Hand-over note: visit to a warehouse integrator

The customer builds picking areas. They want a line-guided driverless crate carrier with a lifting deck, to fetch full crates from gravity racks so that pickers no longer carry them. Volume is about 50 a year. Each one is fitted to one site by their own technicians, with hand tools. Another site may want a different top, so the deck should come off within half an hour.

What it must do:
- Carry one Euro crate, 600 x 400 mm (base 566 x 366), 50 kg in all. The crate travels with its long side leading, to or from racks on either side.
- Serve lanes between 950 and 1,200 mm above the floor, and change between them within 15 s.
- Accept a crate up to 12 mm off centre. Up to 40 mm may remain between the vehicle's widest point and the rack; the lane's first roller lies 30 mm further in.
- Stay within 950 mm length and 550 mm width, and turn round in a 1.7 m aisle.
- Travel at 0.8 m/s or more, for an eight-hour shift.
- Weigh no more than 60 kg empty, so that one person can push a stranded vehicle away.

The site: dry indoor floors, 5 to 40 °C, with joints and steps up to 3 mm. Dark guide tape and floor transponders are laid already; orders come by WLAN. People walk in the same aisles, so ISO 3691-4 applies.

Their charging station stands on the vehicle's right. Its sprung shoes give 29 V, 16 A on two power tracks 68 mm apart, one above the other, with two pilot contacts on the line between them, 97 mm above the floor.

Price: a middle-range product. It has to pay back against manual carrying, but they won't trade safety or uptime for the lowest price.

---

I start with the worst moment: a 50 kg crate leaving the deck at 1,200 mm. I allow 54 kg for the vehicle, so 104 kg loaded. The crate's weight, 490 N, then stands on the outermost support while the vehicle is at its tallest. That case sizes the column, the track and the transfer force.

**Getting the crate across**

A telescopic fork could reach into the lane, but it would push the full crate's weight beyond the wheels. Rollers keep it inside. Five rollers at 83 mm pitch put the outer axis 166 mm from the middle. The widest side is 244 mm out, so with 40 mm of gap and 30 mm more the lane's first roller is at 314 mm. The crate's base reaches it when the crate's middle is at 314 - 183 = 131 mm, still inside my outer roller.

The middle roller has its own 24 V motor and brake; four round belts drive the others. TPU sleeves give grip. The controller limits the pull to 30 N, because a snagged crate at full height pulls with 30 x 1.237 = 37 Nm. With the crate on the outer roller, the weight lies about 88 mm inside the wheels: 104 x 9.81 x 0.088 = 90 Nm to tip. One wheel unloads at an estimated 53 Nm; a pull of 40 N would bring 49 Nm, too thin a margin. Rolling should take about 5% of the crate's weight, 25 N. If the crate comes off centre, the guides' 10° wedges must also slide it sideways: with a friction of 0.2, on the wedge too, that asks 490 x 0.2 x tan (10° + 11.3°) = 38 N more, 63 N in all. So 30 N should bring a full crate across, but to the middle only if the lane's slope gives the missing 33 N; both are to be found by test. If 30 N falls short, the pull must rise and the wheels must stand further apart, and any width this adds to a side comes off the handover's spare 166 - 131 = 35 mm.

Guides 605 mm apart hold the crate lengthwise. Acetal wedges of 10° at their ends open the mouth to about 633 mm, which catches a crate 16 mm off centre.

**One column under the middle**

A mast at one end of the deck would stand at least 0.32 m from the load: 65 kg x 9.81 x 0.32 = 204 Nm, all the time. A central column sees 490 x 0.166 = 81 Nm, and only at handover. Since the lowest lane is at 950 mm, two members are enough: a 72 mm square aluminium tube and a 40 x 3 mm stainless rod. The roller tops run from 932 to 1,237 mm.

With the 30 N pull added, the rod sees 98 Nm at the bush. Its section modulus is 3,000 mm³, so the stress is 33 MPa. Stiffness matters more: the raised rod's bending lowers the outer roller by about 0.6 mm.

The tube is used as extruded, so its bore varies. Four acetal pads run in it. Two are fixed and two sit on disc springs with 0.5 mm of give, so the piston can't bind. The price is another 0.5 mm of dip when a crate leaves toward a side that loads a sprung pad.

A Tr22x5 screw at 300 rpm lifts at 25 mm/s. Weight and pad friction make about 770 N; with a thread friction of 0.15 that asks 770 x 9.75 mm x 0.24 = 1.8 Nm, and the worm gear motor gives 2. This needs clean grease, so the nut has a nipple behind a plug in the tube. The thread doesn't lock surely. Without friction the load would turn it with 0.5 Nm; the motor's 0.3 Nm brake holds about 3 Nm through the 10:1 gear.

**Driving and turning**

Two driven wheels beside the column would turn the vehicle within 1.03 m instead of 1.5. But the aisle has 1.7 m, and they need a second 150 W motor with gearbox, brake and safety encoder, where steering one wheel takes a 20 W gear motor and an angle sensor. I use one steered drive wheel under the nose, two plain wheels at the rear and two castors in front. Steered to 90°, the vehicle turns about its rear axle, and the bumper's corner sweeps a 751 mm radius.

Speeding up at 0.5 m/s² with 2% rolling resistance takes 72 N, or 3.6 Nm at the 100 mm wheel. The 150 W motor and 16:1 gearbox give 5.5 Nm and 0.98 m/s. Turning the standing tyre takes about 0.7 x 250 N x 30 mm / 4 = 1.3 Nm; the steering gives 5.

Bolted rigidly, a fifth wheel would lose the floor at a 3 mm step. The drive therefore hangs on a rocker hinged 180 mm behind it, which swings 1.3° each way, or 4 mm at the wheel. Two springs, squeezed by 17 mm at 9.8 N/mm, press with 167 N each; with the module's weight the tyre carries an estimated 205 to 250 N. The other four wheels stay rigid for stability, so the body can rock on a twisted floor.

**Stopping for people**

The spring brake's 0.5 Nm becomes 160 N at the tyre. From 0.98 m/s the vehicle needs 0.31 m, plus 0.13 m for delays. Braking presses the drive wheel down with some 45 N more, but the tyre still needs a grip of about 0.64. That holds only on a clean, dry floor. On a dusty one I reckon with a grip of 0.3: the tyre then brakes with 0.3 x (205 + 19) = 67 N, and the stop takes 0.75 + 0.13 = 0.88 m. A field of 0.6 m would be too short, so the scanner's field ahead is 1 m long, though people will halt the vehicle more often. The longest loaded stop measured on the site's dusty floor, plus the scanner's tolerance, must still fit into it; otherwise the field grows again.

The scanner's field must be shortened close to a rack. There a safety relay holds the speed to 0.05 m/s, and the bumper takes over: it stops the vehicle in 9.3 of its 12 mm, or 10.4 on a dusty floor. Nothing looks backward, so reversing is held to 0.05 m/s too. That can still pin a leg, so a safety edge, 430 mm wide, covers the rear, except for 13 mm of the shell's rounded corner on each side, the contacts, which stand out 29 mm past its end, and the bumper's ends, 22 mm past it. It reaches 21 mm past the deck's cable. Braking backward takes load off the drive wheel, so on a dusty floor the tyre brakes with only 0.3 x (205 - 16) = 57 N; the edge still stops the vehicle in 6 + 6.5 + 2.3 = 14.8 of its 20 mm. Its folded bracket passes under the shell, which still lifts off. The scanner sees one plane, 68 mm above the floor, and misses what hangs above it. That stays open: the risk assessment must settle where a second sensor has to watch the space above.

**Making fifty a year**

Laser-cut and folded 5052 sheet makes the tray, hood, brackets and deck plates. The tray's folded width scatters, so each cross plate is located by a round hole on one side and a slot on the other. Plates and blocks that set bearings or gears are 6061; the rocker plate's two gear centres are bored in one set-up. Most round pieces are turned. The shell is thermoformed ABS with 1° of draft and a 6 mm top edge; an injection mould would not pay. The column tube needs its own extrusion die for only 25 m a year, which is the weak point in price.

I buy motors, gearboxes, bearings, castors, scanner, safety edge, lead screw, cable chain and a 25.6 V, 30 Ah lithium iron phosphate battery. One chain behind the column feeds the deck. The travel motor's cables lie in level loops, so that steering bends them gently.

**Assembly and service**

The tray takes rear wheels, drivers, rear edge and battery first. The drive module, complete with rocker, castors and nose, is lowered in, followed by the column plate with lift motor and electrics. Shell, column, deck and hood come last. Two screws free the hood, which slides back and bares fuses, board, battery and the deck's plug. With that plug out, the cable freed and the chain unsnapped, four M8 screws, reached between the rollers, release the deck. The end switches are glued into their grooves, so replacing one is awkward. For the customer's uptime, the grooves need lips that let a switch be clamped, before the die is cut.

**Check against the brief**

- 50 kg crate, either side: handover met, at 131 mm against 166; standing firm with a snagged crate is to be tested, with 37 Nm against an estimated 53, and so is whether 30 N brings a full crate across.
- Lanes 950 to 1,200 mm: met, 932 to 1,237.
- Lane change in 15 s: 250 mm takes 10 s; to be tested with a full crate, as the torque margin is small.
- 12 mm off centre: the mouth catches 16, but sliding a full crate to the middle asks an estimated 63 N against the limit of 30; whether the lane's slope makes up for it is to be tested, and if not, pull and track must grow.
- Size: met, about 883 x 481 mm over bumper, contacts and rear edge, against 950 x 550; to be checked again if the wheels move apart.
- Turning in 1.7 m: the 1.5 m sweep fits. The scanner's 1 m field would reach past the aisle's sides, so at full lock the relay cuts it off 0.8 m from the rear axle's middle, between the corner's 0.75 m and the racks at 0.85 m; to be tested.
- Speed: met, 0.98 m/s against 0.8.
- Eight hours: 768 Wh x 0.9 / 74 W = 9.3 h; met with a new battery if the 74 W mean draw holds. Worn to 80%, it lasts 7.5 h and needs a charge within the shift.
- 60 kg: my first class estimate was 46 kg, the pieces add up to about 54; met either way, to be weighed.
- Pushing by hand: a key opens the travel brake; rolling takes about 10 N plus the gearbox's drag, to be tested.
- 3 mm steps: the drive wheel follows 4 mm. A loaded start against a step will probably fail: with half the weight on them, the rear wheels ask 510 x 0.36 = 185 N, and the smaller castors about 300 x 0.54 = 162 N. Driving forward takes load off the drive tyre, so it grips with at most 0.7 x 209 = 146 N. Rear wheels and castors must grow, or the customer must agree to halts clear of steps; rocking is to be tested.
- 5 to 40 °C: the acetal bumper beam grows 0.4 mm at each guide and has 0.6; the rest is to be tested.
- Tape, transponders and WLAN: camera, reader and radio are fitted; to be tested on site.
- Charging station: met; the strips lie at its 68 mm spacing and 97 mm height, and a 30 A relay and 20 A fuse carry its 16 A.
- ISO 3691-4: the rear edge stops the vehicle within its travel, but covers 430 of the vehicle's 481 mm of width; whether the rest may stay bare, and the whole, is to be assessed and tested, braking grip first.
- Deck off in half an hour: to be tested.
- Middle price: not costed, so payback against manual carrying isn't shown; both are to be worked out before an offer.

**Two trials before release**

Two trials hold up the vehicle's release: the loaded stop on the dusty floor before it drives among people, and the 30 N pull before it hands over a full crate.

design.py (build123d, millimetres) builds the pieces and their assembly, and ends with product, the parts list, where each made piece names the folder of its shop programs. Its other words: bodies: what moves as one, the first standing still; joins: how the copies of a body hold; joints: a tree, each at 0 in the pose drawn; stops: copies that meet at the end of a range; loops: pins that close a linkage; couples: gears, screws, belts and cables; followers: pushed along until they touch; rolls: how it runs on the floor; springs: their two ends; cables: drawn only; order: each copy with the way it comes from, and how far; show: about six seconds of the product at work; along: threaded on before the wire is fixed; carries: the load of its use; yearly: how many are made in a year; spec: the ratings, loads, sizes and flows of such a product; drives: what moves each axis; tools: tool points with their payload. Part 1 of 5:

FILE: design.py
"""Line-guided crate carrier with a lifting column and a roller deck.

x runs across toward the charging contacts, y forward, z up; the origin lies on the floor under the column.
"""

import functools
from math import acos, asin, cos, degrees, pi, radians, sin, sqrt, tan

from build123d import *

# Cut edges that a hand meets are broken 0.2 to 0.5: by a chamfer, in the tumbler or, on pieces over 300 long, by brushing.
# Screws in metal threads are set with medium thread locker; nuts have nylon inserts or are locked the same way.
# Screws, posts and nuts that touch shell or panel have a dry nylon patch or insert instead: liquid locker cracks ABS and acrylic.

SIDES = (1, -1)
LEAD_IN = 0.5
PRESS = 0.04  # interference of a pressed seat
SLIP = 0.04  # play of a pilot
SNUG = 0.02  # a bearing seat or dowel hole under its nominal size
PLUG_SQUEEZE = 0.8  # a rubber plug over its hole
PITCH = {3: 0.5, 4: 0.7, 5: 0.8, 6: 1, 8: 1.25, 10: 1.5, 12: 1.75}
CLEAR = {3: 3.4, 4: 4.5, 5: 5.5, 6: 6.6, 8: 9, 10: 11}
SUNK_HEAD = {3: 6.72, 4: 8.96, 5: 11.2, 6: 13.44}  # ISO 10642
BEARINGS = {"6001": (12, 28, 8, 17.1), "6201": (12, 32, 10, 18.4), "6005": (25, 47, 12, 32), "3202": (15, 35, 16, 22)}  # bore, outside, width, inner ring


def grid(xs, ys):
    return [(x, y) for x in xs for y in ys]


def both(*values):
    return [side * value for side in SIDES for value in values]


def ring(d, count, start=0, at=(0, 0)):
    angles = [radians(start + k * 360 / count) for k in range(count)]
    return [(at[0] + d / 2 * cos(a), at[1] + d / 2 * sin(a)) for a in angles]


# Shell
SHELL_HALF, SHELL_REAR, SHELL_NOSE = 228, -341, 480
SHELL_Z, SHELL_TOP, SHELL_WALL = 22, 182, 3
SHELL_DRAFT = 1  # for the forming tool
SHELL_CORNER, SHELL_EDGE = 25, 6
NOSE_R, NOSE_HALF, TAPER_Y = 1000, 221, 305
RECESS_HALF, RECESS_DEPTH, RECESS_LEAN = 106, 16, 4
NOTCH_REAR, NOTCH_FRONT, NOTCH_Z, CHIN_Y, CHIN_Z, CHIN_R = -236, 268, 40, 305, 82, 25
WINDOW_HALF, WINDOW_REAR, WINDOW_FRONT, WINDOW_R = 178, -292, 298, 12
GEAR_WINDOW, GEAR_WINDOW_AT = (130, 60), (0, 305)  # under the panel, so that the steering gear can rise with the rocker
POST_X, POST_REAR, POST_FRONT = 188, -220, 270
POSTS = grid(both(POST_X), (POST_REAR, POST_FRONT))
SWITCH_AT, SWITCH_HOLE = (-40, 119), 20  # on the rear wall, from its lower edge
CHARGE_SOCKET_AT, SERVICE_SOCKET_AT = (-40, 54), (42, 85)
SOCKET_HOLE, SOCKET_SCREWS = 24, [(-9.5, 12), (9.5, -12)]  # D-size panel socket
TAIL_LAMP, TAIL_X, TAIL_UP = (30, 20, 8), 160, 45
LAMP_ANGLE, LAMP_UP, LAMP_PITCH, LAMP_COUNT, LED_D = 10.5, 108, 14, 5, 5
PANEL_T, PANEL_REAR, PANEL_INSET = 3, 307, 10
PANEL_NUTS, PANEL_POSTS = grid(both(182), [442]), [*grid(both(193), [360]), (0, 345)]
PANEL_SCREWS = PANEL_NUTS + PANEL_POSTS
STOP_AT, STOP_HOLE = (0, 429), 22.5  # 22 mm control station
START_AT, START_HOLE, START_L = (-100, 380), 30.5, 22  # flush 30 mm control station
BRAKE_KEY_ANGLE, BRAKE_KEY_L = -5.5, 40  # flush 22 mm control station in the nose's wall

# Charging contacts
CONTACT_L, CONTACT_H, CONTACT_T, CONTACT_UP = 284, 102, 16, 75
RAMP_L, RAMP_TOE = 30, 4
RAMP_GROOVE, RAMP_GROOVES = (1.5, 1), both(17)  # between the tracks of the charger's shoes
STRIP_T, STRIP_R, STRIP_PLAY, STRIP_SCREW_IN = 3, 3.5, 0.25, 7  # the strips lie flush, so that the charger's shoes meet no edge
POWER_STRIP, POWER_STRIPS = (172, 28), grid([0], both(34))
PILOT_STRIP, PILOT_STRIPS = (70, 22), grid(both(51), [0])
CONTACT_SCREWS = grid(both(100), both(34))
# A stud in each strip clamps a sleeve and a cable lug to its back, metal on metal.
STUD_D, STUD_L, POWER_STUD_X, STUD_SLEEVE, STUD_WAY = 5, 30, 15, (10, 5.3, 17), 10.5
STUDS = [(side * POWER_STUD_X, y) for side, (_, y) in zip(SIDES, POWER_STRIPS)] + PILOT_STRIPS
LUG_T, LUG_L, LUG_BARREL = 1, 18, 4.5

# Hood and front cover
HOOD_T, HOOD_HALF, HOOD_REAR, HOOD_FRONT, HOOD_Z = 2, 202, -300, 306, 209
BOX_HALF, BOX_TOP, SLOT_HALF, SEAM = 140, 302, 37, 0.4
TONGUE_POST = (0, 80)  # takes a hand that leans on the front cover's tongue
HOOD_HOLES = grid((174, 190), [HOOD_REAR + 10])  # clear of the bend
RISER_WAY, RISER_NOTCH = (-30, -45), 14  # the deck's cable leaves by a notch in the slot's end, so that the hood slides off it
RISER_AT, RISER_HOLDERS = (-50, -10), (450, 560, 670)  # cable way to the chain

# Chassis
TRAY_T, TRAY_R, TRAY_HALF, TRAY_Z, TRAY_TOP = 4, 5, 208, 15, 149
TRAY_REAR, TRAY_FRONT, TRAY_LEDGE, TRAY_LIP = -300, 270, 42, 35
FLOOR_Z = TRAY_Z + TRAY_T
BAY_HALF, BAY_Y = 150, 122
SIDE_WINDOW, SIDE_WINDOWS, AXLE_WAY = (130, 72), grid((-135, 15, 165), [92]), 18
WELL_X, WELL_Y = 160, -200  # the floor is cut away round the rear wheels
BRIDGE_T, BRIDGE_X, CLINCH_HOLE = 10, 183, {5: 6.4, 6: 8.7}
BRIDGE_TOP = TRAY_TOP + BRIDGE_T
COLUMN_BRIDGE_Y, DRIVE_BRIDGE_Y = (-80, 110), (155, 395)
COLUMN_BRIDGE_SCREWS = grid(both(BRIDGE_X), (-60, 15, 90))
DRIVE_BRIDGE_SCREWS = grid(both(BRIDGE_X), (172, 210, 248))
COLUMN_BRIDGE_DOWELS, DRIVE_BRIDGE_DOWELS = grid(both(BRIDGE_X), [-22]), grid(both(BRIDGE_X), [191])
# Each bridge's right dowel stands in a reamed hole of the tray, its left one in a slot, which takes up the scatter of the folded width.
LEDGE_HOLES, LEDGE_SLOTS = zip(COLUMN_BRIDGE_DOWELS, DRIVE_BRIDGE_DOWELS)
LEDGE_SLOT = (9, 6.3)
COLUMN_BRIDGE_WAY, COLUMN_BRIDGE_WAYS = (74, 114), grid(both(120), [15])
DRIVE_BRIDGE_WAY, DRIVE_BRIDGE_WAYS, DRIVE_BRIDGE_CORNER = (52, 24), [*grid(both(105), [340]), *grid((-77, 0, 77), [374])], (68, 24)
ROCKER_WAY = [(24, 332), (163, 293), (163, 227), (112, 175)]  # the right half of the drive bridge's opening
CRADLE_WINDOW = (200, 130)
SKIRT_T, SKIRT_Z, SKIRT_H, SKIRT_Y = 15, 12, 30, (-232, 298)
SKIRT_SCREWS = grid(range(-190, 246, 145), [SKIRT_Z + SKIRT_H / 2])

# Wheels
TYRE_D, TYRE_W, HUB_D = 100, 30, 76
AXLE_Z = TYRE_D / 2
REAR_Y, WHEEL_X, PIVOT_Y = -250, 186, 260
WHEEL_SPACER = (17, 12.2, 10)  # outside, bore, length
HUB_HOLE, HUB_HOLES = 13, ring(54, 6)
# The axle bolt clamps each rear wheel against a sleeve in a dowelled block. The wheel goes in with 3 to spare beside the tray's wall;
# the collar then comes through that wall and floats in it, so the bend's scatter changes nothing and the bolt draws no sheet.
WHEEL_ROOM = TRAY_HALF - TRAY_T - WHEEL_X - TYRE_W / 2
WHEEL_COLLAR_D, WHEEL_COLLAR_L, SLEEVE_SEAT = AXLE_WAY - 0.1, WHEEL_ROOM + TRAY_T + 1, 4
BLOCK_T, BLOCK_L, BLOCK_H, BLOCK_TOP, BLOCK_TOE = 25, 76, 47, 28, 12
BLOCK_X = WHEEL_X - TYRE_W / 2 - WHEEL_SPACER[2] - BLOCK_T / 2
BLOCK_SCREWS, BLOCK_DOWELS = grid([0], both(17)), grid([0], both(30))
# One dowel of each block is round. The other is a diamond pin with its lands across the vehicle: it sets the toe within 0.05 degrees,
# and lets the holes' distance stray by 0.15. Its shank is wider than the tray's hole, so it can't drop out.
ROUND_PIN_AT, DIAMOND_PIN_AT = BLOCK_DOWELS
DIAMOND_D, DIAMOND_LAND, DIAMOND_WAIST, DIAMOND_SHANK, DIAMOND_SHANK_L = 5.95, 1, 4, 8, 10
# The vehicle stands firm on the rear wheels and two rigid castors. With the full crate on the outer roller its weight lies 88 or more inside them:
# 53 Nm more would lift a wheel and 90 tip it, against the roller's limit of 37 with the deck raised.
CASTORS, CASTOR_H, CASTOR_D, CASTOR_W, CASTOR_TRAIL, CASTOR_POST_D = grid(both(176), [345]), 70, 50, 18, 22, 28

# Rocker
# It carries the whole drive and steering module, and lets the drive wheel follow the floor by 4 each way.
# With its own weight, two springs press that wheel down with 205 to 250 N, too little to lift the empty vehicle's castors.
# Braking adds 45 N to that, so the tyre holds the brake's 160 N.
ROCKER_Y, ROCKER_SWING = 80, 1.3  # its hinge lies as high as the axles
ROCKER_EDGE, ROCKER_WINDOW, ROCKER_WINDOWS = [(20, 64), (50, 42), (160, 26)], (32, 34), grid(both(122), [0])  # a quarter of the plate's edge
HINGE_X, HINGE_T, HINGE_L, HINGE_H, HINGE_TOP, HINGE_TOE = 137, 16, 52, 42, 22, 10
HINGE_SCREWS, HINGE_PIN, HINGE_PLAY = grid([0], both(17)), (10, 12), 0.5
HINGE_BUSH, HINGE_FLANGE, HINGE_FLANGE_T = (12, 10.05, 10), 18, 1  # outside, bore, length
ARM_T, ARM_LEDGE, ARM_CLAMPS, ARM_CLAMP_D = 10, 100, [(120, 68), (240, 120)], 11
ARM_X = HINGE_X + HINGE_T / 2 + HINGE_PLAY + HINGE_FLANGE_T + ARM_T / 2
ARM_OUTLINE = [(66, 36, 8), (100, 36, 20), (286, 122, 8), (286, TRAY_TOP), (234, TRAY_TOP), (234, 138, 8), (192, ARM_LEDGE, 8), (156, ARM_LEDGE, 8), (66, 62, 8)]
ARM_SCREW_YS = [PIVOT_Y + y for y in both(17)]
# A post in each spring reaches through a slot in the drive bridge: its shoulder stops the rocker upward, its washer downward.
SPRING_POST_Y, SPRING_POST_D, SPRING_POST_NECK, SPRING_POST_SLOT, SPRING_POST_FLANGE_T = 175, 15, 9, (17, 11), 3
BUMP_GAP, DROOP_GAP, STOP_WASHER = 2.3, 2.4, (18, 5.5, 2)
ROCKER_SPRING_D, ROCKER_SPRING_WIRE, ROCKER_SPRING_COILS, ROCKER_SPRING_FREE = 25, 2.8, 5, 63
ROCKER_SPRING_Z = ARM_LEDGE + SPRING_POST_FLANGE_T

# Battery and electrics
BATTERY, BATTERY_Y, BATTERY_POLES, POLE, POLE_H, BATTERY_PLUG = (226, 170, 125), -173, [(90, 58), (60, 58)], 18, 8, (22, 22, 20)
CRADLE_T, CRADLE_LIP, STRAP_W, STRAP_X = 2, 25, 36, 132
STRAP_Y, STRAP_GAP, STRAP_PAD, STRAP_PADS = -165, 4.5, (40, 30, 6), grid(both(88), [0])  # the foam is squeezed by a quarter
STRAP_SCREWS = grid(both(STRAP_X), (STRAP_Y - 9, STRAP_Y + 9))
PLATE, PLATE_Y, PLATE_T, HATCH = (340, 108), -15, 4, (312, 78)  # the plate shuts a hatch in the floor, and comes out downward with the drivers
PLATE_Z = TRAY_Z - PLATE_T
PLATE_SCREWS = grid((-150, 0, 150), both(46))
# The rear's safety edge reaches 21 past the deck's cable. Its bracket lies under the tray, and passes below the shell.
REAR_EDGE, EDGE_Y, EDGE_Z = (430, 30, 35), -351, 35  # length, height and depth; its back and its middle
EDGE_SCREWS, EDGE_LEAD, EDGE_FEET = both(60, 190), (80, 42), grid(both(40, 110), [-275])
EDGE_FOOT = (125, -308, -242)  # half width between the wheels, shoulder, front
DRIVER, DRIVERS, DRIVER_SCREWS = (76, 70, 30), grid((-104, 0, 104), [0]), grid(both(44), [0])
DRIVER_PLUG, DRIVER_PLUGS = (18, 12, 8), grid((-25, 0, 25), both(20))
READER, READER_Y, READER_WINDOW, READER_SCREWS = (100, 60, 26), 72, (84, 44), grid(both(57), [0])
BOARD, BOARD_T, BOARD_AT, BOARD_LIFT = (100, 150), 1.6, (-120, 15), 10
BOARD_SCREWS = grid(both(45), (-70, 0, 70))
PLUG_NAMES = ("left tail lamp", "service", "drivers", "pilot", "reader", "camera", "radio", "left front lamp", "right tail lamp", "module", "relay", "supply", "safety", "right front lamp")
BOARD_PLUGS = dict(zip(PLUG_NAMES, grid([-35], range(-60, 46, 15)) + grid([35], (-60, -45, -30, 0, 30, 60))))
BOARD_Z = BRIDGE_TOP + BOARD_LIFT
RAIL_AT, RAIL_L, RAIL_SCREWS = (118, 25), 206, grid([0], (-90, 70))  # top-hat rail 35 x 7.5, EN 60715
RAIL_DEVICES = {"Fuse block": (-57, 40, 55), "Contactor": (-18, 36, 66), "Charge relay": (47, 18, 62), "Safety relay": (80, 45, 105), "Converter": (115, 22.5, 90)}  # y, width, height
DEVICE_L, CONTACTOR_PITCH = 84, 37
MODULE_SOCKET, MODULE_SOCKET_AT, MODULE_SOCKET_SCREWS = (30, 18, 34), (0, -68), grid(both(20), [0])
TRAVEL_CLAMP, STEERING_CLAMP, CLAMP_EYES = (-128, 176), (129, 98), {8: 34, 5: 44}  # stand-offs under the bridges; each eye's lead and drop
RADIO, RADIO_AT, RADIO_SCREWS = (56, 44, 16), (-105, 335), grid(both(33), [0])

# Drive and steering module
STEER_STOP, TRAVEL_RATIO = 92, 16
CHEEK_X, CHEEK_T, FORK_W = -32, 12, 68
CROWN_Z, CROWN_T = 105, 10
CROWN_SCREWS, CROWN_DOWELS = grid([CHEEK_X + CHEEK_T / 2], both(24)), grid([CHEEK_X + CHEEK_T / 2], both(13))
GEARBOX_D, GEARBOX_BACK, GEARBOX_FRONT, GEARBOX_SCREWS = 54, -48, -2.5, grid(both(27), both(27))
HUB_WEB, HUB_PILOT, HUB_THREAD, HUB_SCREWS = 7, 20, 9, ring(31.5, 4, 45)  # ISO 9409-1 flange
MOTOR_D, MOTOR_L, BRAKE_L, ENCODER_D, ENCODER_L, MOTOR_SHAFT, MOTOR_SCREWS = 60, 44, 20, 36, 12, 8, ring(52, 4)
# The motor's shaft slides into the gearbox's slit clamping hub. Its screw is tightened to 4 Nm through a port in the case, which a plug then shuts.
INPUT_HUB_D, INPUT_HUB_L, INPUT_HUB_Z, INPUT_HUB_SLIT, INPUT_HUB_PLAY, INPUT_PORT = 26, 10, GEARBOX_BACK + 3, 1, 0.02, 8.5
INPUT_SCREW_AT, INPUT_SCREW_SEAT = (7.5, INPUT_HUB_Z + INPUT_HUB_L / 2), 3
PIN_Z, PIN_FLANGE, PIN_FLANGE_T, PIN_PILOT, PIN_SCREWS = CROWN_Z + CROWN_T, 48, 6, 20, ring(38, 4, 45)
HOUSING_Z, HOUSING_D, HOUSING_FLANGE, HOUSING_FLANGE_T, HOUSING_SCREWS = 123, 58, 84, 8, ring(71, 4, 45)
MODULE, GEAR_TEETH, PINION_TEETH, GEAR_Z, GEAR_W, BACKLASH = 1.5, 90, 20, 165, 10, 0.1
GEAR_TOP, GEAR_HOLE, GEAR_HOLES = GEAR_Z + GEAR_W, 24, ring(88, 6, 30)
PINION_X, PINION_HUB = MODULE * (GEAR_TEETH + PINION_TEETH) / 2, (22, 9)
STEER_MOTOR_D, STEER_MOTOR_L, STEER_PILOT, STEER_MOTOR_SCREWS = 42, 115, 25, ring(35, 4, 45, (PINION_X, 0))
KEY, KEY_SEAT, KEY_HUB = (8, 7, 14), 4, 3.3  # DIN 6885 key for a 25 shaft
CAP_D, CAP_T, CAP_SCREWS = 32, 6, grid([0], both(8.5))
STOP_R, DOWEL_D, DOWEL_L = 55, 6, 14
STOP_ANGLE = 180 - STEER_STOP - 2 * degrees(asin(DOWEL_D / 2 / STOP_R))
STOP_PINS = [(STOP_R * cos(radians(STOP_ANGLE)), side * STOP_R * sin(radians(STOP_ANGLE))) for side in SIDES]
# The angle sensor's plate bridges the gear; countersunk screws centre it on two posts, and the sensor on it.
SENSOR_Z, SENSOR_PLATE_T, SENSOR_SPAN, SENSOR_TURN, SENSOR_SCREWS = 194, 3, 156, -20, grid(both(13), [0])
SENSOR_POSTS = ring(SENSOR_SPAN, 2, SENSOR_TURN)

# Bumper
BUMPER_Z, BUMPER_H, BUMPER_T, BUMPER_END, BUMPER_SLANT = 34, 32, 3, 265, 18
BUMPER_TRAVEL, BUMPER_LEAD = 12, 2  # pressed home, the bar still leads the shell's nose
BUMPER_NOSE = SHELL_NOSE + BUMPER_TRAVEL + BUMPER_LEAD
BUMPER_ARC, BUMPER_FLAT, BUMPER_CORNER, BUMPER_TURN = 11, 14, 28, 87
BUMPER_SCREW_ANGLES = (-8.5, 0, 8.5)
BEAM_Y, BEAM_T = 446, 20
GUIDE_X, GUIDE_D, GUIDE_L = 110, 10, 80
# Each guide ends in an upright pin, so that a blow on one corner swings the beam and does not jam it.
SWING_Y, SWING_D, SWING_PLAY, SWING_FLAT, SWING_WAY, SWING_WAY_L = 461, 14, 0.2, 5, 12.5, 26
SWING_SLOT = (SWING_D + 1, SWING_D)  # the pins slide across as the acetal beam swings, grows and shrinks
GUIDE_Y = SWING_Y - SWING_FLAT - GUIDE_L
NOSE_Y, NOSE_T, NOSE_BEND, NOSE_W, NOSE_Z, NOSE_LEDGE = DRIVE_BRIDGE_Y[1], 5, 6, 270, 18, 40
NOSE_SCREWS, NOSE_WINDOW, NOSE_WINDOW_AT = grid(both(40, 115), [377]), (56, 60), (-62, 92)
BUSH_COLLAR, SPRING_D, SPRING_WIRE, SPRING_COILS, SPRING_FREE = 4, 20, 1.4, 6, 57
BUMPER_SWITCH, BUMPER_SWITCH_X, BUMPER_SWITCH_SCREWS, SWITCH_LEAD_WAY = (46, 34, 24), 84, (-28, -14), 7  # screws from the plunger
CAMERA, CAMERA_Z, CAMERA_SCREWS = (46, 36, 50), 86, grid(both(15), [119])
# The scanner hangs head down and looks out between bumper and shell, 68 above the floor, to the front and to both sides.
SCANNER, SCANNER_HEAD, SCANNER_X, SCANNER_Z, SCANNER_SCREWS = (60, 60, 86), (54, 40), 66, 48, grid(both(18), [62])

# Column
TUBE, TUBE_R, TUBE_Z, TUBE_TOP = 72, 8, 189, 688
TUBE_ROOM, TUBE_ROOM_CUT, PORTS, PORT_THREAD = 62.4, 15.4, grid(both(28), both(28)), 20
FLUTE_AT, FLUTE = 25, (1.2, 0.6)
SWITCH_GROOVE, SWITCH_GROOVE_X, END_SWITCH_L = (4.4, 3), 6, 26
FOOT, FOOT_T, FOOT_SCREWS, FOOT_DOWEL = 110, 10, grid(both(45), both(45)), (46, 0)
LIFT_PILOT, LIFT_PILOT_L = 38, 4  # one bore in the bridge centres the foot from above and the motor from below
TANG, TANG_PLAY = (12, 9), 0.3  # the screw's end floats in the motor's hollow shaft
RETAINER_T, RETAINER_SCREWS, SCREW_WAY = 4, ring(46, 4), 30
LIFT_MOTOR_SCREWS = ring(56, 3, 90)
SCREW_D, SCREW_LEAD, LIFT_DOWN, LIFT_UP = 22, 5, 5, 300
NUT_Z, NUT_FLANGE, NUT_FLANGE_T, NUT_D, NUT_L, NUT_SCREWS = TUBE_Z + RETAINER_T + LIFT_DOWN, 59, 12, 30, 47, ring(49, 4, 45)
SCREW_TOP = NUT_Z + NUT_L + LIFT_UP
GREASE_Z, GREASE_PORT, NIPPLE_D = NUT_Z + NUT_FLANGE_T / 2, 8.5, 6  # deck down, the nut's nipple stands behind a plug in the tube's left side
PISTON, PISTON_CUT, PISTON_H, PISTON_FLOOR = 50, 7, 50, 8
PISTON_Z = NUT_Z + NUT_FLANGE_T
# Two fixed pads face two sprung ones, which follow the raw extrusion's bore by 0.5 each way and press with 170 to 240 N.
# So the deck has no play against turning up to 4 Nm, and the piston can't bind.
PAD, PAD_EDGE, PAD_UP, PAD_SCREWS, PAD_SUNK, PAD_GIVE = (28, 46), 1, 27, both(16), 0.6, 0.5
PAD_T = (TUBE_ROOM - PISTON) / 2
PAD_SPRING, PAD_PIN, PAD_PIN_HEAD, PAD_PIN_THREAD = (20, 10.2, 2.5), (5, 3), (8, 2), 4.5  # three disc springs DIN 2093 C 20, as fitted
# The magnet's poles lie along the stroke, so each switch is on within 5 of its place and nowhere else. Each lower switch is one channel.
MAGNET, MAGNET_SLOT, SWITCH_LOW = (4, 8, 3), (4.4, 12.5), -1
END_SWITCHES = [(side * SWITCH_GROOVE_X, PISTON_Z + PAD_UP + lift) for side, lift in ((1, SWITCH_LOW), (-1, LIFT_UP - LIFT_DOWN), (-1, SWITCH_LOW))]
ROD_D, ROD_WALL, ROD_TOP = 40, 3, 850
ROD_Z = PISTON_Z + PISTON_FLOOR
PISTON_SCREW_Z, VENT_Z = PISTON_Z + 32, PISTON_Z + PISTON_H + 10  # the tube breathes through the rod
CONE_SCREW_L, CONE_L = 12, 2.25  # ISO 4027 M6
GASKET_T, GASKET_SLEEVE = 3, (10, 6.4, 2.5)  # the cap is clamped on four sleeves, which squeeze the gasket by a sixth
HEAD_CAP_H, HEAD_SPIGOT_D, HEAD_SPIGOT_L, HEAD_LIP = 21.5, 62, 12.5, 3.5  # spigot and lip
ROD_BUSH_D, ROD_BUSH_L = 46, 25  # it is shut in between the cap's lip and the wiper
WIPER_D, WIPER_CASE, WIPER_H, WIPER_SINK, WIPER_GRIP = 50, 7, 10, 5, 0.6
HEAD_CAP_Z = TUBE_TOP + GASKET_SLEEVE[2]
COLLAR_H, COLLAR_WALL = 15, 2
ROD_HEAD_Z, ROD_HEAD_D, ROD_HEAD_FLANGE, ROD_HEAD_T, ROD_HEAD_PILOT, ROD_HEAD_BORE, ROD_SCREW_Z = 810, 60, 98, 14, 30, 20, 828
ROD_HEAD_SCREWS, ROD_HEAD_DOWEL = grid(both(36), both(20)), (0, 40)  # a driver reaches them from above, between the rollers

# Cable chain
CHAIN_W, CHAIN_H, CHAIN_PITCH, CHAIN_FOOT, CHAIN_SCREWS = 44, 23, 30.5, 3, both(10)
CHAIN_BEND_Z, FIXED_LINKS, BEND_LINKS, MOVING_LINKS = 380, 10, 5, 13
CHAIN_R = CHAIN_PITCH / 2 / sin(pi / 2 / BEND_LINKS)
CHAIN_Y = -TUBE / 2 - CHAIN_FOOT - CHAIN_H / 2
CHAIN_FIXED_SCREWS = grid(CHAIN_SCREWS, [CHAIN_BEND_Z + (FIXED_LINKS - 0.5) * CHAIN_PITCH])
CHAIN_MOVING_SCREWS = grid(CHAIN_SCREWS, [CHAIN_BEND_Z + (MOVING_LINKS - 0.5) * CHAIN_PITCH])
CHAIN_PLATE_Y = CHAIN_Y - 2 * CHAIN_R - CHAIN_H / 2 - CHAIN_FOOT
CHAIN_PLATE_W, CHAIN_PLATE_Z, CHAIN_PLATE_HOLES, CHAIN_PLATE_SCREWS = 140, 708, grid(both(58), (718, 796)), grid(both(55), [-37])
CHAIN_PLATE_WINDOW, CHAIN_PLATE_WINDOW_Z, CHAIN_PLATE_SPARES = (50, 14), 806, grid(CHAIN_SCREWS, [775])

# Deck
DECK_Z, DECK_T, DECK_BEND = 879, 3, 4
CROSSHEAD_W, CROSSHEAD_T, CROSSHEAD_WINDOW, CROSSHEAD_WINDOWS = 90, 12, (80, 50), grid(both(130), [0])
CROSSHEAD_Z = DECK_Z - CROSSHEAD_T
DECK_HALF, SIDE_RAIL, SIDE_RAIL_R, DECK_END, CROSS_BAR = 208, (15, 40), 2, 322, (8, 50)
SIDE_RAIL_X = DECK_HALF - SIDE_RAIL[0] / 2
RAIL_POCKET, RAIL_POCKET_DEPTH, RAIL_POCKETS = (140, 26), 12, grid(both(120), [SIDE_RAIL[1] / 2])  # in the inner face
RAIL_FOOT_SCREWS = grid(both(199), both(35))
RAIL_END_SCREWS = grid(both(SIDE_RAIL_X), (DECK_Z + 10, DECK_Z + 30))
CLIP_Y, CLIP_SCREWS, CLIP_Z, EARTH_Y = 207, both(8), 887, 290
RAIL_HOLES = {8.5: grid(both(CLIP_Y), [906]), 4.5: grid(both(258), [894])}
CLIP_EYE_X, CLIP_EYE_Z = (158, 164.5, 170), 874  # the right rear clip carries the deck's three leads; the others are spare
SUPPORT_TOP, SUPPORT_TOE, SUPPORT_H, SUPPORT_LIP, SUPPORT_SCREWS = 150, 68, 95, 24, both(18)
SUPPORT_SLOTS, SUPPORT_SLOT = grid(range(-50, 51, 25), [-64]), (14, 5)
END_PLATE_HALF, END_PLATE_TOP, END_PLATE_T, GUIDE_GAP = 217, 962, 2, 605
GUIDE_HALF, GUIDE_DROP = 135, 18
# A wedge at each end of each guide takes the crate's bottom rim from 16 off centre.
ENTRY_X, ENTRY_ANGLE, ENTRY_T, ENTRY_BACK, ENTRY_THREADS = GUIDE_HALF + 1, 10, 16, 328, range(144, 209, 16)
END_PLATE_Y = DECK_END + CROSS_BAR[0]
END_PLATE_SCREWS = [*grid((-126, 42), (902, 917)), *grid((-42, 126), [902])]
HAND_SLOT = (-18, 951, 110, 13)  # middle, top, length, depth
REAR_PLATE_HOLE, REAR_PLATE_SEAM, SCORE = (126, 917), 51, (0.4, 0.3)  # the seam is an engraved line
BARRIER_X, BARRIER, BARRIER_Y, BARRIER_Z, BARRIER_SCREWS = (143, -209), (12, 20, 35), -346, 972, (979, 1000)
BRACKET_Y, BRACKET_SCREWS, ENTRY_SCREWS = 322, (17, 33), (208, -144)
REFLECTOR_X, REFLECTOR, REFLECTOR_BACK, REFLECTOR_SCREWS = (152, -200), (60, 36, 4), 17, both(8)
REFLECTOR_UP, REFLECTOR_HOLES = 6, grid(both(10), [4])  # from its lower edge
CARD, CARD_AT, CARD_SCREWS = (90, 70, 30), (130, 0), grid(both(51), [0])

# Rollers
ROLLER_PITCH, ROLLER_Z, ROLLER_D, ROLLER_HALF = 83, 913, 48, 308
ROLLER_XS = [k * ROLLER_PITCH for k in range(-2, 3)]
IDLER_XS = [x for x in ROLLER_XS if x]
ROLLER_TUBE, ROLLER_WALL, ROLLER_LIP, HEAD_Y, SPIGOT_L, ROLLER_AXLE, ROLLER_CORE = 45, 2, 3, 222, 14, 12, 24
GROOVES, GROOVE_D, BELT_D, HEAD_CORE, ROLLER_SEAT, SLEEVE_GRIP = (244, 272), 36, 5, 30, 41.6, 0.6  # the belts lie 1 under the crate
ROLLER_FLOAT = 0.3  # at each end, so that the frame can't nip the bearings
ROLLER_SCREW_WAY, ROLLER_HEX = 8.2, 13  # the motor roller's hexagon takes its torque in the rear bar
BELTS = [(-1.5, 1), (-0.5, 0), (0.5, 1), (1.5, 0)]  # middle in pitches, groove

# Euro crate
CRATE, CRATE_X, CRATE_WALL, CRATE_INSET = (400, 600, 145), -26, 3, 17
HANDOVER = 130  # its middle is then almost over the outer roller, and the rack takes it


# Features

WAYS = {"+x": (1, 0, 0), "-x": (-1, 0, 0), "+y": (0, 1, 0), "-y": (0, -1, 0), "+z": (0, 0, 1), "-z": (0, 0, -1)}
ON_FLOOR = (Align.CENTER, Align.CENTER, Align.MIN)
HANGING = (Align.CENTER, Align.CENTER, Align.MAX)
CUT = Mode.SUBTRACT


def seats(way, level, points=((0, 0),)):
    """Places on a face that looks along way; the points give the two other coordinates."""
    k = "xyz".index(way[1])
    return [Plane((*p[:k], level, *p[k:]), x_dir=(0, 1, 0) if k == 0 else (1, 0, 0), z_dir=WAYS[way]).location for p in points]


def shifted(points, *centres):
    return [(x + a, y + b) for a, b in centres for x, y in points]


def radial(r, heights):
    return [Rot(0, 0, angle) * seat for angle in range(0, 360, 90) for seat in seats("+x", r, grid([0], heights))]


def block(xs, ys, zs, r=0, mode=Mode.ADD):
    """A box between limits, its upright edges rounded by r."""
    (x0, x1), (y0, y1), (z0, z1) = sorted(xs), sorted(ys), sorted(zs)
    with BuildSketch(Plane.XY.offset(z0)) as plan, Locations(((x0 + x1) / 2, (y0 + y1) / 2)):
        RectangleRounded(x1 - x0, y1 - y0, r) if r else Rectangle(x1 - x0, y1 - y0)
    extrude(plan.sketch, z1 - z0, mode=mode)


def span(size, middle=0):
    return middle - size / 2, middle + size / 2


def barrel(d, z0, z1, mode=Mode.ADD):
    with Locations((0, 0, (z0 + z1) / 2)):
        Cylinder(d / 2, abs(z1 - z0), mode=mode)


def bore(d, z0, z1):
    barrel(d, z0, z1, CUT)


def drill(places, d, depth):
    with Locations(*places):
        Cylinder(d / 2, depth, align=HANGING, mode=CUT)


def blind(places, d, depth):
    """A hole that ends in the drill's point."""
    drill(places, d, depth)
    with Locations(*[place * Pos(0, 0, -depth) for place in places]):
        Cone(0, d / 2, d / 2 / tan(radians(59)), align=HANGING, mode=CUT)


def tap(places, size, depth):
    """A blind thread; the core hole runs three pitches further."""
    blind(places, round(size - PITCH[size], 1), depth + 3 * PITCH[size])
    drill(places, size, depth)


def countersink(places, size, depth, sunk=0):
    drill(places, CLEAR[size], depth)
    r = SUNK_HEAD[size] / 2 + sunk
    with Locations(*places):
        Cone(0, r, r, align=HANGING, mode=CUT)


def bearing_seat(name):
    return BEARINGS[name][1] - SNUG, BEARINGS[name][2]


def lead_in(piece, *circles, size=LEAD_IN):
    """Chamfers the circles (diameter, height)."""
    edges = [e for e in piece.edges().filter_by(GeomType.CIRCLE) if any(abs(2 * e.radius - d) < 1e-3 and abs(e.arc_center.Z - z) < 1e-3 for d, z in circles)]
    chamfer(edges, size)


def outline(points, r=0, plane=Plane.XY):
    """A closed outline; r rounds all corners, a third number rounds that one."""
    with BuildSketch(plane) as sketch:
        with BuildLine():
            Polyline(*[p[:2] for p in points], close=True)
        make_face()
        for x, y, size in [(*p, r)[:3] for p in points]:
            if size:
                fillet(sketch.vertices().sort_by_distance((x, y, 0))[0], size)
    return sketch.sketch


def prism(points, plane, length, r=0, mode=Mode.ADD):
    extrude(outline(points, r, plane), length, dir=plane.z_dir, mode=mode)


def window(places, size, r, depth):
    with BuildSketch(*[Plane(place) for place in places]) as sketch:
        SlotOverall(*size) if r == size[1] / 2 else RectangleRounded(*size, r)
    extrude(sketch.sketch, -depth, mode=CUT)


def octagon(size, cut):
    a, b = size / 2, size / 2 - cut
    return [(a, b), (b, a), (-b, a), (-a, b), (-a, -b), (-b, -a), (b, -a), (a, -b)]


def flange(a, b, out, up, leg, t, r, grow=(0, 0)):
    """A square bend that starts at the line a-b on the sheet's inner face and turns from out to up; grow widens its leg at a and b."""
    a, b, out, up = Vector(a), Vector(b), Vector(WAYS.get(out, out)), Vector(WAYS.get(up, up))
    along, plane = (b - a).normalized(), Plane(a + up * r, x_dir=out, z_dir=out.cross(up))
    with BuildSketch(plane) as bend:
        Circle(r + t)
        Circle(r, mode=CUT)
        Rectangle(r + t, r + t, align=(Align.MIN, Align.MAX), mode=Mode.INTERSECT)
    extrude(bend.sketch, (b - a).length, dir=along)
    straight = outline([(r, 0), (r + t, 0), (r + t, leg), (r, leg)], plane=plane.offset(-grow[0] * along.dot(plane.z_dir)))
    extrude(straight, (b - a).length + sum(grow), dir=along)


def gear_outline(teeth, z):
    """Involute teeth of 20 degrees, one of them on +x."""
    pitch = MODULE * teeth / 2
    base, root, tip = pitch * cos(radians(20)), pitch - 1.25 * MODULE, pitch + MODULE
    involute = lambda r: tan(acos(min(base / r, 1))) - acos(min(base / r, 1))
    half = lambda r: (pi * MODULE / 2 - BACKLASH) / 2 / pitch + involute(pitch) - involute(r)
    at = lambda r, a: (r * cos(a), r * sin(a))
    start = max(base, root)
    radii = [start, (start + tip) / 2, tip]
    with BuildSketch(Plane.XY.offset(z)) as sketch:
        with BuildLine():
            for k in range(teeth):
                a, step = 2 * pi * k / teeth, 2 * pi / teeth
                for side in SIDES:
                    ThreePointArc([at(r, a + side * half(r)) for r in radii])
                    if start > root:
                        Line(at(root, a + side * half(root)), at(start, a + side * half(root)))
                ThreePointArc(at(tip, a - half(tip)), at(tip, a), at(tip, a + half(tip)))
                ThreePointArc(at(root, a + half(root)), at(root, a + step / 2), at(root, a + step - half(root)))
        make_face()
    return sketch.sketch


# Places

LEAN = radians(SHELL_DRAFT)
REAR_WALL = Plane((0, SHELL_REAR + RECESS_DEPTH, SHELL_Z), x_dir=(1, 0, 0), z_dir=(0, -cos(LEAN), sin(LEAN))).location
TAIL_WALL = Pos(0, -RECESS_DEPTH) * REAR_WALL
CONTACT_PLACE = Plane((SHELL_HALF, 0, SHELL_Z), x_dir=(0, 1, 0), z_dir=(cos(LEAN), 0, sin(LEAN))).location * Pos(0, CONTACT_UP)
TAIL_PLACES = [wall * Pos(x, TAIL_UP) for wall, x in ((TAIL_WALL, TAIL_X), (TAIL_WALL, -TAIL_X), (REAR_WALL, 0))]
NOSE_WALL = Plane((0, NOSE_R, SHELL_Z), x_dir=(-1, 0, 0), z_dir=(0, cos(LEAN), sin(LEAN))).location
*LAMP_PLACES, BRAKE_KEY_PLACE = [Pos(0, SHELL_NOSE - NOSE_R) * Rot(0, 0, -angle) * NOSE_WALL * Pos(0, LAMP_UP) for angle in (*both(LAMP_ANGLE), BRAKE_KEY_ANGLE)]
LEDS = [(0, (k - (LAMP_COUNT - 1) / 2) * LAMP_PITCH) for k in range(LAMP_COUNT)]
SOCKET_SCREWS_AT = shifted(SOCKET_SCREWS, CHARGE_SOCKET_AT, SERVICE_SOCKET_AT)
STRIP_SCREWS = {size: grid(both(size[0] / 2 - STRIP_SCREW_IN), [0]) for size in (POWER_STRIP, PILOT_STRIP)}
STRIP_SCREWS_AT = shifted(STRIP_SCREWS[POWER_STRIP], *POWER_STRIPS) + shifted(STRIP_SCREWS[PILOT_STRIP], *PILOT_STRIPS)
BLOCKS = grid(both(BLOCK_X), [REAR_Y])
REAR_POSTS = grid(both(POST_X), [POST_REAR])
STUD_PLACES = [CONTACT_PLACE * Pos(x, y, CONTACT_T) * Rot(0, 180, 0) for x, y in STUDS]
REAR_WHEELS = [seats(way, x, [(REAR_Y, AXLE_Z)])[0] for way, x in zip(("+x", "-x"), both(WHEEL_X))]
HINGES, SPRING_POSTS = grid(both(HINGE_X), [ROCKER_Y]), grid(both(ARM_X), [SPRING_POST_Y])
HINGE_SEATS = [seats(way, x, [(ROCKER_Y, AXLE_Z)])[0] for way, x in zip(("+x", "-x"), both(HINGE_X + HINGE_T / 2))]
ARM_SCREWS, ARM_DOWELS = grid(both(ARM_X), ARM_SCREW_YS), grid(both(ARM_X), [PIVOT_Y])
PIVOT = Pos(0, PIVOT_Y)
DRIVE_AXLE = seats("+x", 0, [(PIVOT_Y, AXLE_Z)])[0]
SENSOR_PLACE = PIVOT * Pos(0, 0, SENSOR_Z) * Rot(0, 0, SENSOR_TURN)
BUMPER_SCREW_SEATS = [Pos(0, BUMPER_NOSE - NOSE_R) * Rot(0, 0, angle) * seats("+y", NOSE_R)[0] for angle in BUMPER_SCREW_ANGLES]
GUIDES = grid(both(GUIDE_X), [BUMPER_Z])
SWING_PINS = grid(both(GUIDE_X), [SWING_Y])
PLUNGERS = grid(both(BUMPER_SWITCH_X), [BUMPER_Z])
NOSE_UNIT_SCREWS = CAMERA_SCREWS + shifted(SCANNER_SCREWS, (SCANNER_X, SCANNER_Z)) + grid(both(*[BUMPER_SWITCH_X + x for x in BUMPER_SWITCH_SCREWS]), [BUMPER_Z])
ROD_SEATS = [Rot(0, 0, 45) * seat for seat in radial(ROD_D / 2, [PISTON_SCREW_Z])] + radial(ROD_D / 2, [ROD_SCREW_Z])
PAD_SEATS = radial(PISTON / 2, [PISTON_Z + PAD_UP])
PAD_HEIGHTS = [PISTON_Z + PAD_UP + z for z in PAD_SCREWS]
DECK_SIDES = [Rot(0, 0, 0), Rot(0, 0, 180)]
IDLERS = seats("+y", 0, grid(IDLER_XS, [ROLLER_Z]))
MOTOR_ROLLER = seats("+y", 0, [(0, ROLLER_Z)])[0]
BARRIER_FEET = shifted(grid(BRACKET_SCREWS, [0]), *grid(BARRIER_X, [-BRACKET_Y]))
REFLECTOR_FEET = shifted(grid(REFLECTOR_SCREWS, [0]), *grid(REFLECTOR_X, [BRACKET_Y]))
ENTRY_GUIDES = [side * Pos(0, 0, END_PLATE_TOP - END_PLATE_T - ENTRY_T / 2) * Rot(0, turn, 0) for side in DECK_SIDES for turn in (0, 180)]
CHAIN_PINS = [
    *[Vector(0, CHAIN_Y, CHAIN_BEND_Z + k * CHAIN_PITCH) for k in range(FIXED_LINKS, 0, -1)],
    *[Vector(0, CHAIN_Y - CHAIN_R + y, CHAIN_BEND_Z - z) for y, z in ring(2 * CHAIN_R, 2 * BEND_LINKS)[:BEND_LINKS]],
    *[Vector(0, CHAIN_Y - 2 * CHAIN_R, CHAIN_BEND_Z + k * CHAIN_PITCH) for k in range(MOVING_LINKS + 1)],
]
CHAIN_LINKS = [Plane(a, x_dir=b - a, z_dir=(1, 0, 0)).location for a, b in zip(CHAIN_PINS, CHAIN_PINS[1:])]


def on(place, points, z=0):
    return [place * Pos(x, y, z) for x, y in points]


# Skin


def shell_plan(inset, z):
    """The shell's outline, drawn in by inset."""
    corner_y = SHELL_NOSE - NOSE_R + sqrt(NOSE_R**2 - NOSE_HALF**2)
    half = [(RECESS_HALF - RECESS_LEAN, SHELL_REAR + RECESS_DEPTH, 5), (RECESS_HALF, SHELL_REAR, 10), (SHELL_HALF, SHELL_REAR, SHELL_CORNER), (SHELL_HALF, TAPER_Y, NOSE_R), (NOSE_HALF, corner_y, SHELL_CORNER)]
    corners = [(-x, y, r) for x, y, r in half[::-1]] + half
    with BuildSketch(Plane.XY.offset(z)) as plan:
        with BuildLine():
            Polyline(*[c[:2] for c in corners])
            ThreePointArc((NOSE_HALF, corner_y), (0, SHELL_NOSE), (-NOSE_HALF, corner_y))
        make_face()
        for x, y, r in corners:
            fillet(plan.vertices().sort_by_distance((x, y, 0))[0], r)
        if inset:
            offset(amount=-inset)
    return plan.sketch


@functools.cache
def shell_body(wall, below=0):
    """The shell's outer form, or the room inside a wall of that thickness; below carries it further down."""
    with BuildPart() as body:
        extrude(shell_plan(wall - below * tan(LEAN), SHELL_Z - below), SHELL_TOP - SHELL_Z - wall + below, dir=(0, 0, 1), taper=SHELL_DRAFT)
        fillet(body.faces().sort_by(Axis.Z)[-1].edges(), SHELL_EDGE - wall)
    return body.part


def make_shell():
    with BuildPart() as shell:
        add(shell_body(0))
        add(shell_body(SHELL_WALL, 1), mode=CUT)
        ahead = SHELL_NOSE + 10
        prism([(NOTCH_REAR, 0), (NOTCH_REAR, NOTCH_Z), (NOTCH_FRONT, NOTCH_Z), (CHIN_Y, CHIN_Z, CHIN_R), (ahead, CHIN_Z), (ahead, 0)], Plane.YZ.offset(-SHELL_HALF - 1), 2 * SHELL_HALF + 2, mode=CUT)
        block(both(WINDOW_HALF), (WINDOW_REAR, WINDOW_FRONT), (SHELL_TOP - SHELL_WALL, SHELL_TOP), WINDOW_R, CUT)
        window(seats("+z", SHELL_TOP, [GEAR_WINDOW_AT]), GEAR_WINDOW, WINDOW_R, SHELL_WALL)
        for points, d in ((POSTS, CLEAR[5]), (PANEL_SCREWS, CLEAR[4]), ([STOP_AT], STOP_HOLE), ([START_AT], START_HOLE)):
            drill(seats("+z", SHELL_TOP, points), d, SHELL_WALL)
        for place, points, d in shell_wall_holes():
            drill(on(place, points, 1), d, SHELL_WALL + 2)
    return shell.part


def shell_wall_holes():
    return [
        (REAR_WALL, [SWITCH_AT], SWITCH_HOLE),
        (REAR_WALL, [CHARGE_SOCKET_AT, SERVICE_SOCKET_AT], SOCKET_HOLE),
        (REAR_WALL, SOCKET_SCREWS_AT, CLEAR[3]),
        (CONTACT_PLACE, CONTACT_SCREWS, CLEAR[6]),
        (CONTACT_PLACE, STUDS, STUD_WAY),
        (BRAKE_KEY_PLACE, [(0, 0)], STOP_HOLE),
        *[(place, LEDS, LED_D + 0.5) for place in LAMP_PLACES],
    ]


def make_panel():
    with BuildPart() as panel:
        corner_y = SHELL_NOSE - NOSE_R + sqrt((NOSE_R - PANEL_INSET) ** 2 - (NOSE_HALF - PANEL_INSET) ** 2)
        with BuildSketch() as plan:
            with BuildLine():
                x0, x1 = SHELL_HALF - PANEL_INSET, NOSE_HALF - PANEL_INSET
                Polyline((-x1, corner_y), (-x0, PANEL_REAR), (x0, PANEL_REAR), (x1, corner_y))
                ThreePointArc((x1, corner_y), (0, SHELL_NOSE - PANEL_INSET), (-x1, corner_y))
            make_face()
            rear, front = plan.vertices().group_by(Axis.Y)
            fillet(front, SHELL_CORNER - PANEL_INSET)
            fillet(plan.vertices().group_by(Axis.Y)[0], 3)
        extrude(amount=PANEL_T)
        drill(seats("+z", PANEL_T, PANEL_SCREWS), CLEAR[4], PANEL_T)
        drill(seats("+z", PANEL_T, [STOP_AT]), STOP_HOLE, PANEL_T)
        drill(seats("+z", PANEL_T, [START_AT]), START_HOLE, PANEL_T)
    return panel.part


def make_hood():
    """Open to the front: with two screws out, it slides back under the chain and bares fuses, board and battery."""
    t, bend = HOOD_T, 2 * HOOD_T
    x, y, closed = HOOD_HALF - bend, BOX_HALF - bend, t - SEAM
    with BuildPart() as hood:
        block(both(x), (-y, BOX_HALF), (BOX_TOP - t, BOX_TOP))
        block(both(x), (HOOD_REAR + bend, -BOX_HALF - t), (HOOD_Z - t, HOOD_Z))
        flange((-x, -y, BOX_TOP - t), (x, -y, BOX_TOP - t), "-y", "-z", BOX_TOP - HOOD_Z - bend - t, t, t, (closed, closed))
        flange((-x, -BOX_HALF - t, HOOD_Z), (x, -BOX_HALF - t, HOOD_Z), "+y", "+z", t, t, t)
        flange((-x, HOOD_REAR + bend, HOOD_Z - t), (x, HOOD_REAR + bend, HOOD_Z - t), "-y", "-z", HOOD_Z - SHELL_TOP - bend, t, t, (closed, closed))
        for side, way in zip(SIDES, ("+x", "-x")):
            flange((side * x, -y, BOX_TOP - t), (side * x, BOX_HALF, BOX_TOP - t), way, "-z", BOX_TOP - SHELL_TOP - bend, t, t, (bend, 0))
            flange((side * x, HOOD_REAR + bend, HOOD_Z - t), (side * x, -BOX_HALF - t, HOOD_Z - t), way, "-z", HOOD_Z - SHELL_TOP - bend, t, t, (bend, closed))
        block(both(SLOT_HALF), (-SLOT_HALF, BOX_HALF), (SHELL_TOP, BOX_TOP), mode=CUT)
        block(span(RISER_NOTCH, RISER_WAY[0]), (RISER_WAY[1], 0), (SHELL_TOP, BOX_TOP), mode=CUT)
        drill(seats("+z", BOX_TOP, [RISER_WAY]), RISER_NOTCH, t)
        drill(seats("+z", HOOD_Z, REAR_POSTS), CLEAR[5], t)
        drill(seats("+z", HOOD_Z, HOOD_HOLES), CLEAR[4], t)
    return hood.part

def make_front_cover():
    t, bend = HOOD_T, 2 * HOOD_T
    x, rear, tongue, skirt = HOOD_HALF - bend, BOX_HALF + t, SLOT_HALF - SEAM, HOOD_Z - SHELL_TOP - bend
    with BuildPart() as cover:
        block(both(x), (rear, HOOD_FRONT - bend), (HOOD_Z - t, HOOD_Z))
        flange((-x, HOOD_FRONT - bend, HOOD_Z - t), (x, HOOD_FRONT - bend, HOOD_Z - t), "+y", "-z", skirt, t, t, (t - SEAM, t - SEAM))
        for side, way in zip(SIDES, ("+x", "-x")):
            flange((side * x, rear, HOOD_Z - t), (side * x, HOOD_FRONT - bend, HOOD_Z - t), way, "-z", skirt, t, t, (t - SEAM, bend))
        # The upright wall closes the hood's front, and its tongue the slot in front of the column.
        flange((-x, rear, HOOD_Z), (x, rear, HOOD_Z), "-y", "+z", BOX_TOP - HOOD_Z - bend - t, t, t, (t - SEAM, t - SEAM))
        flange((-tongue, BOX_HALF - t, BOX_TOP - bend), (tongue, BOX_HALF - t, BOX_TOP - bend), "+z", "-y", BOX_HALF - bend - SLOT_HALF, t, t)
        drill(seats("+z", HOOD_Z, grid(both(POST_X), [POST_FRONT])), CLEAR[5], t)
    return cover.part


def make_contact_plate():
    end, knee = CONTACT_L / 2, CONTACT_L / 2 - RAMP_L
    with BuildPart() as plate:
        prism([(-end, 0), (end, 0), (end, RAMP_TOE), (knee, CONTACT_T), (-knee, CONTACT_T), (-end, RAMP_TOE)], Plane.XZ.offset(-CONTACT_H / 2), CONTACT_H)
        for size, points in ((POWER_STRIP, POWER_STRIPS), (PILOT_STRIP, PILOT_STRIPS)):
            window(seats("+z", CONTACT_T, points), [s + 2 * STRIP_PLAY for s in size], STRIP_R, STRIP_T)
        width, depth = RAMP_GROOVE
        for side, y in grid(SIDES, RAMP_GROOVES):
            prism([(side * knee, CONTACT_T), (side * knee, CONTACT_T - depth), (side * end, RAMP_TOE - depth), (side * end, CONTACT_T)], Plane.XZ.offset(y - width / 2), width, mode=CUT)
        countersink(seats("+z", CONTACT_T, CONTACT_SCREWS), 6, CONTACT_T)
        drill(seats("+z", CONTACT_T, STRIP_SCREWS_AT), 3, CONTACT_T)
        drill(seats("+z", CONTACT_T, STUDS), STUD_WAY, CONTACT_T)
    return plate.part


def contact_strip(size, stud_x):
    with BuildPart() as strip:
        block(span(size[0]), span(size[1]), (0, STRIP_T), STRIP_R)
        countersink(seats("+z", STRIP_T, STRIP_SCREWS[size]), 3, STRIP_T)
        drill(seats("+z", STRIP_T, [(stud_x, 0)]), STUD_D, STRIP_T)
    return strip.part


def make_power_strip():
    return contact_strip(POWER_STRIP, POWER_STUD_X)


def make_pilot_strip():
    return contact_strip(PILOT_STRIP, 0)


def make_side_skirt():
    with BuildPart() as skirt:
        prism([(SKIRT_Y[0], SKIRT_Z), (SKIRT_Y[1], SKIRT_Z), (SKIRT_Y[1], SKIRT_Z + SKIRT_H), (SKIRT_Y[0], SKIRT_Z + SKIRT_H)], Plane.XY, SKIRT_T, 3)
        countersink(seats("+z", SKIRT_T, SKIRT_SCREWS), 4, SKIRT_T)
    return skirt.part


# Chassis


def make_chassis_tray():
    t, r, bend = TRAY_T, TRAY_R, TRAY_T + TRAY_R
    x, rear = TRAY_HALF - bend, TRAY_REAR + bend
    half = [(WELL_X, rear, 0), (WELL_X, WELL_Y, 10), (x, WELL_Y, 0), (x, TRAY_FRONT, 0), (BAY_HALF, TRAY_FRONT, 5), (BAY_HALF, BAY_Y, 20)]
    with BuildPart() as tray:
        prism(half + [(-a, b, size) for a, b, size in half[::-1]], Plane.XY.offset(TRAY_Z), t)
        flange((-WELL_X, rear, FLOOR_Z), (WELL_X, rear, FLOOR_Z), "-y", "+z", TRAY_LIP - bend, t, r)
        for side, out, back in ((1, "+x", "-x"), (-1, "-x", "+x")):
            flange((side * x, WELL_Y, FLOOR_Z), (side * x, TRAY_FRONT, FLOOR_Z), out, "+z", TRAY_TOP - TRAY_Z - 2 * bend, t, r, (WELL_Y - rear, 0))
            flange((side * (TRAY_HALF - t), rear, TRAY_TOP - bend), (side * (TRAY_HALF - t), TRAY_FRONT, TRAY_TOP - bend), "+z", back, TRAY_LEDGE - bend, t, r)
            window(seats(out, side * TRAY_HALF, SIDE_WINDOWS), SIDE_WINDOW, 10, t)
            drill(seats(out, side * TRAY_HALF, SKIRT_SCREWS), 4, t)
            drill(seats(out, side * TRAY_HALF, [(REAR_Y, AXLE_Z)]), AXLE_WAY, t)
        window(seats("+z", FLOOR_Z, [(0, READER_Y)]), READER_WINDOW, 6, t)
        window(seats("+z", FLOOR_Z, [(0, BATTERY_Y)]), CRADLE_WINDOW, 20, t)
        drill(seats("+z", FLOOR_Z, shifted(BLOCK_SCREWS, *BLOCKS)), CLEAR[8], t)
        drill(seats("+z", FLOOR_Z, shifted(HINGE_SCREWS, *HINGES)), CLEAR[6], t)
        drill(seats("+z", FLOOR_Z, shifted(BLOCK_DOWELS, *BLOCKS) + HINGES) + seats("+z", TRAY_TOP, LEDGE_HOLES), DOWEL_D + SNUG, t)
        window(seats("+z", TRAY_TOP, LEDGE_SLOTS), LEDGE_SLOT, LEDGE_SLOT[1] / 2, t)
        window(seats("+z", FLOOR_Z, [(0, PLATE_Y)]), HATCH, 4, t)
        drill(seats("+z", FLOOR_Z, STRAP_SCREWS + EDGE_FEET + shifted(PLATE_SCREWS, (0, PLATE_Y)) + shifted(READER_SCREWS, (0, READER_Y))), 4, t)
        drill(seats("+z", TRAY_TOP, COLUMN_BRIDGE_SCREWS + DRIVE_BRIDGE_SCREWS), CLINCH_HOLE[6], t)
        drill(seats("+z", TRAY_TOP, REAR_POSTS), CLINCH_HOLE[5], t)
    return tray.part


def make_column_bridge():
    top = functools.partial(seats, "+z", BRIDGE_T)
    with BuildPart() as bridge:
        block(both(TRAY_HALF), COLUMN_BRIDGE_Y, (0, BRIDGE_T), 8)
        bore(LIFT_PILOT, 0, BRIDGE_T)
        lead_in(bridge, (LIFT_PILOT, BRIDGE_T))
        window(top(COLUMN_BRIDGE_WAYS), COLUMN_BRIDGE_WAY, 10, BRIDGE_T)
        drill(top(COLUMN_BRIDGE_SCREWS), CLEAR[6], BRIDGE_T)
        drill(top(FOOT_SCREWS), 8, BRIDGE_T)
        blind(top([FOOT_DOWEL]), DOWEL_D - SNUG, DOWEL_L / 2 + 0.5)
        drill(top(COLUMN_BRIDGE_DOWELS), DOWEL_D - SNUG, BRIDGE_T)
        countersink(top(LIFT_MOTOR_SCREWS), 5, BRIDGE_T, 0.3)
        drill(top([*shifted(RAIL_SCREWS, RAIL_AT), TONGUE_POST]), 5, BRIDGE_T)
        drill(top([STEERING_CLAMP]), 4, BRIDGE_T)
        drill(top(shifted(BOARD_SCREWS, BOARD_AT) + shifted(MODULE_SOCKET_SCREWS, MODULE_SOCKET_AT)), 3, BRIDGE_T)
    return bridge.part


def make_drive_bridge():
    """A frame round the rocker."""
    (rear, front), (wide, deep) = DRIVE_BRIDGE_Y, DRIVE_BRIDGE_CORNER
    edge = [(TRAY_HALF, rear), (TRAY_HALF, front - deep), (TRAY_HALF - wide, front)]
    top = functools.partial(seats, "+z", BRIDGE_T)
    with BuildPart() as bridge:
        for half, mode in ((edge, Mode.ADD), (ROCKER_WAY, CUT)):
            prism(half + [(-x, y) for x, y in half[::-1]], Plane.XY, BRIDGE_T, 8, mode)
        window(top(DRIVE_BRIDGE_WAYS), DRIVE_BRIDGE_WAY, 10, BRIDGE_T)
        window([seat * Rot(0, 0, 90) for seat in top(SPRING_POSTS)], SPRING_POST_SLOT, SPRING_POST_SLOT[1] / 2, BRIDGE_T)
        drill(top(DRIVE_BRIDGE_DOWELS), DOWEL_D - SNUG, BRIDGE_T)
        drill(top([*shifted(RADIO_SCREWS, RADIO_AT), *PANEL_POSTS, TRAVEL_CLAMP]), 4, BRIDGE_T)
        drill(top(DRIVE_BRIDGE_SCREWS), CLEAR[6], BRIDGE_T)
        drill(top(CASTORS), CLEAR[10], BRIDGE_T)
        drill(top(NOSE_SCREWS + grid(both(POST_X), [POST_FRONT])), 5, BRIDGE_T)
    return bridge.part


def make_wheel_block():
    half = [(BLOCK_L / 2, 0, 0), (BLOCK_L / 2, BLOCK_TOE, 5), (BLOCK_TOP / 2, BLOCK_H, 12)]
    axle = seats("+x", BLOCK_T / 2, [(0, AXLE_Z - FLOOR_Z)])
    with BuildPart() as piece:
        prism(half + [(-y, z, r) for y, z, r in half[::-1]], Plane.YZ.offset(-BLOCK_T / 2), BLOCK_T)
        drill(axle, 12, BLOCK_T)
        drill(axle, WHEEL_SPACER[0], SLEEVE_SEAT)
        tap(seats("-z", 0, BLOCK_SCREWS), 8, 19)
        blind(seats("-z", 0, [ROUND_PIN_AT]), DOWEL_D - SNUG, DOWEL_L - TRAY_T + 1)
        blind(seats("-z", 0, [DIAMOND_PIN_AT]), DIAMOND_SHANK - SNUG, DIAMOND_SHANK_L + 0.5)
    return piece.part


def make_rear_hub():
    seat, width = bearing_seat("6201")
    half = TYRE_W / 2
    with BuildPart() as hub:
        barrel(HUB_D + 2 * PRESS, -half, half)
        bore(round(seat) - 4, -half, half)
        for side in SIDES:
            bore(seat, side * half, side * (half - width))
        lead_in(hub, *grid((seat, HUB_D + 2 * PRESS), both(half)))
        drill(seats("+z", half, HUB_HOLES), HUB_HOLE, TYRE_W)
    return hub.part


def sleeve(outside, inside, length):
    with BuildPart() as piece:
        barrel(outside, 0, length)
        bore(inside, 0, length)
    return piece.part
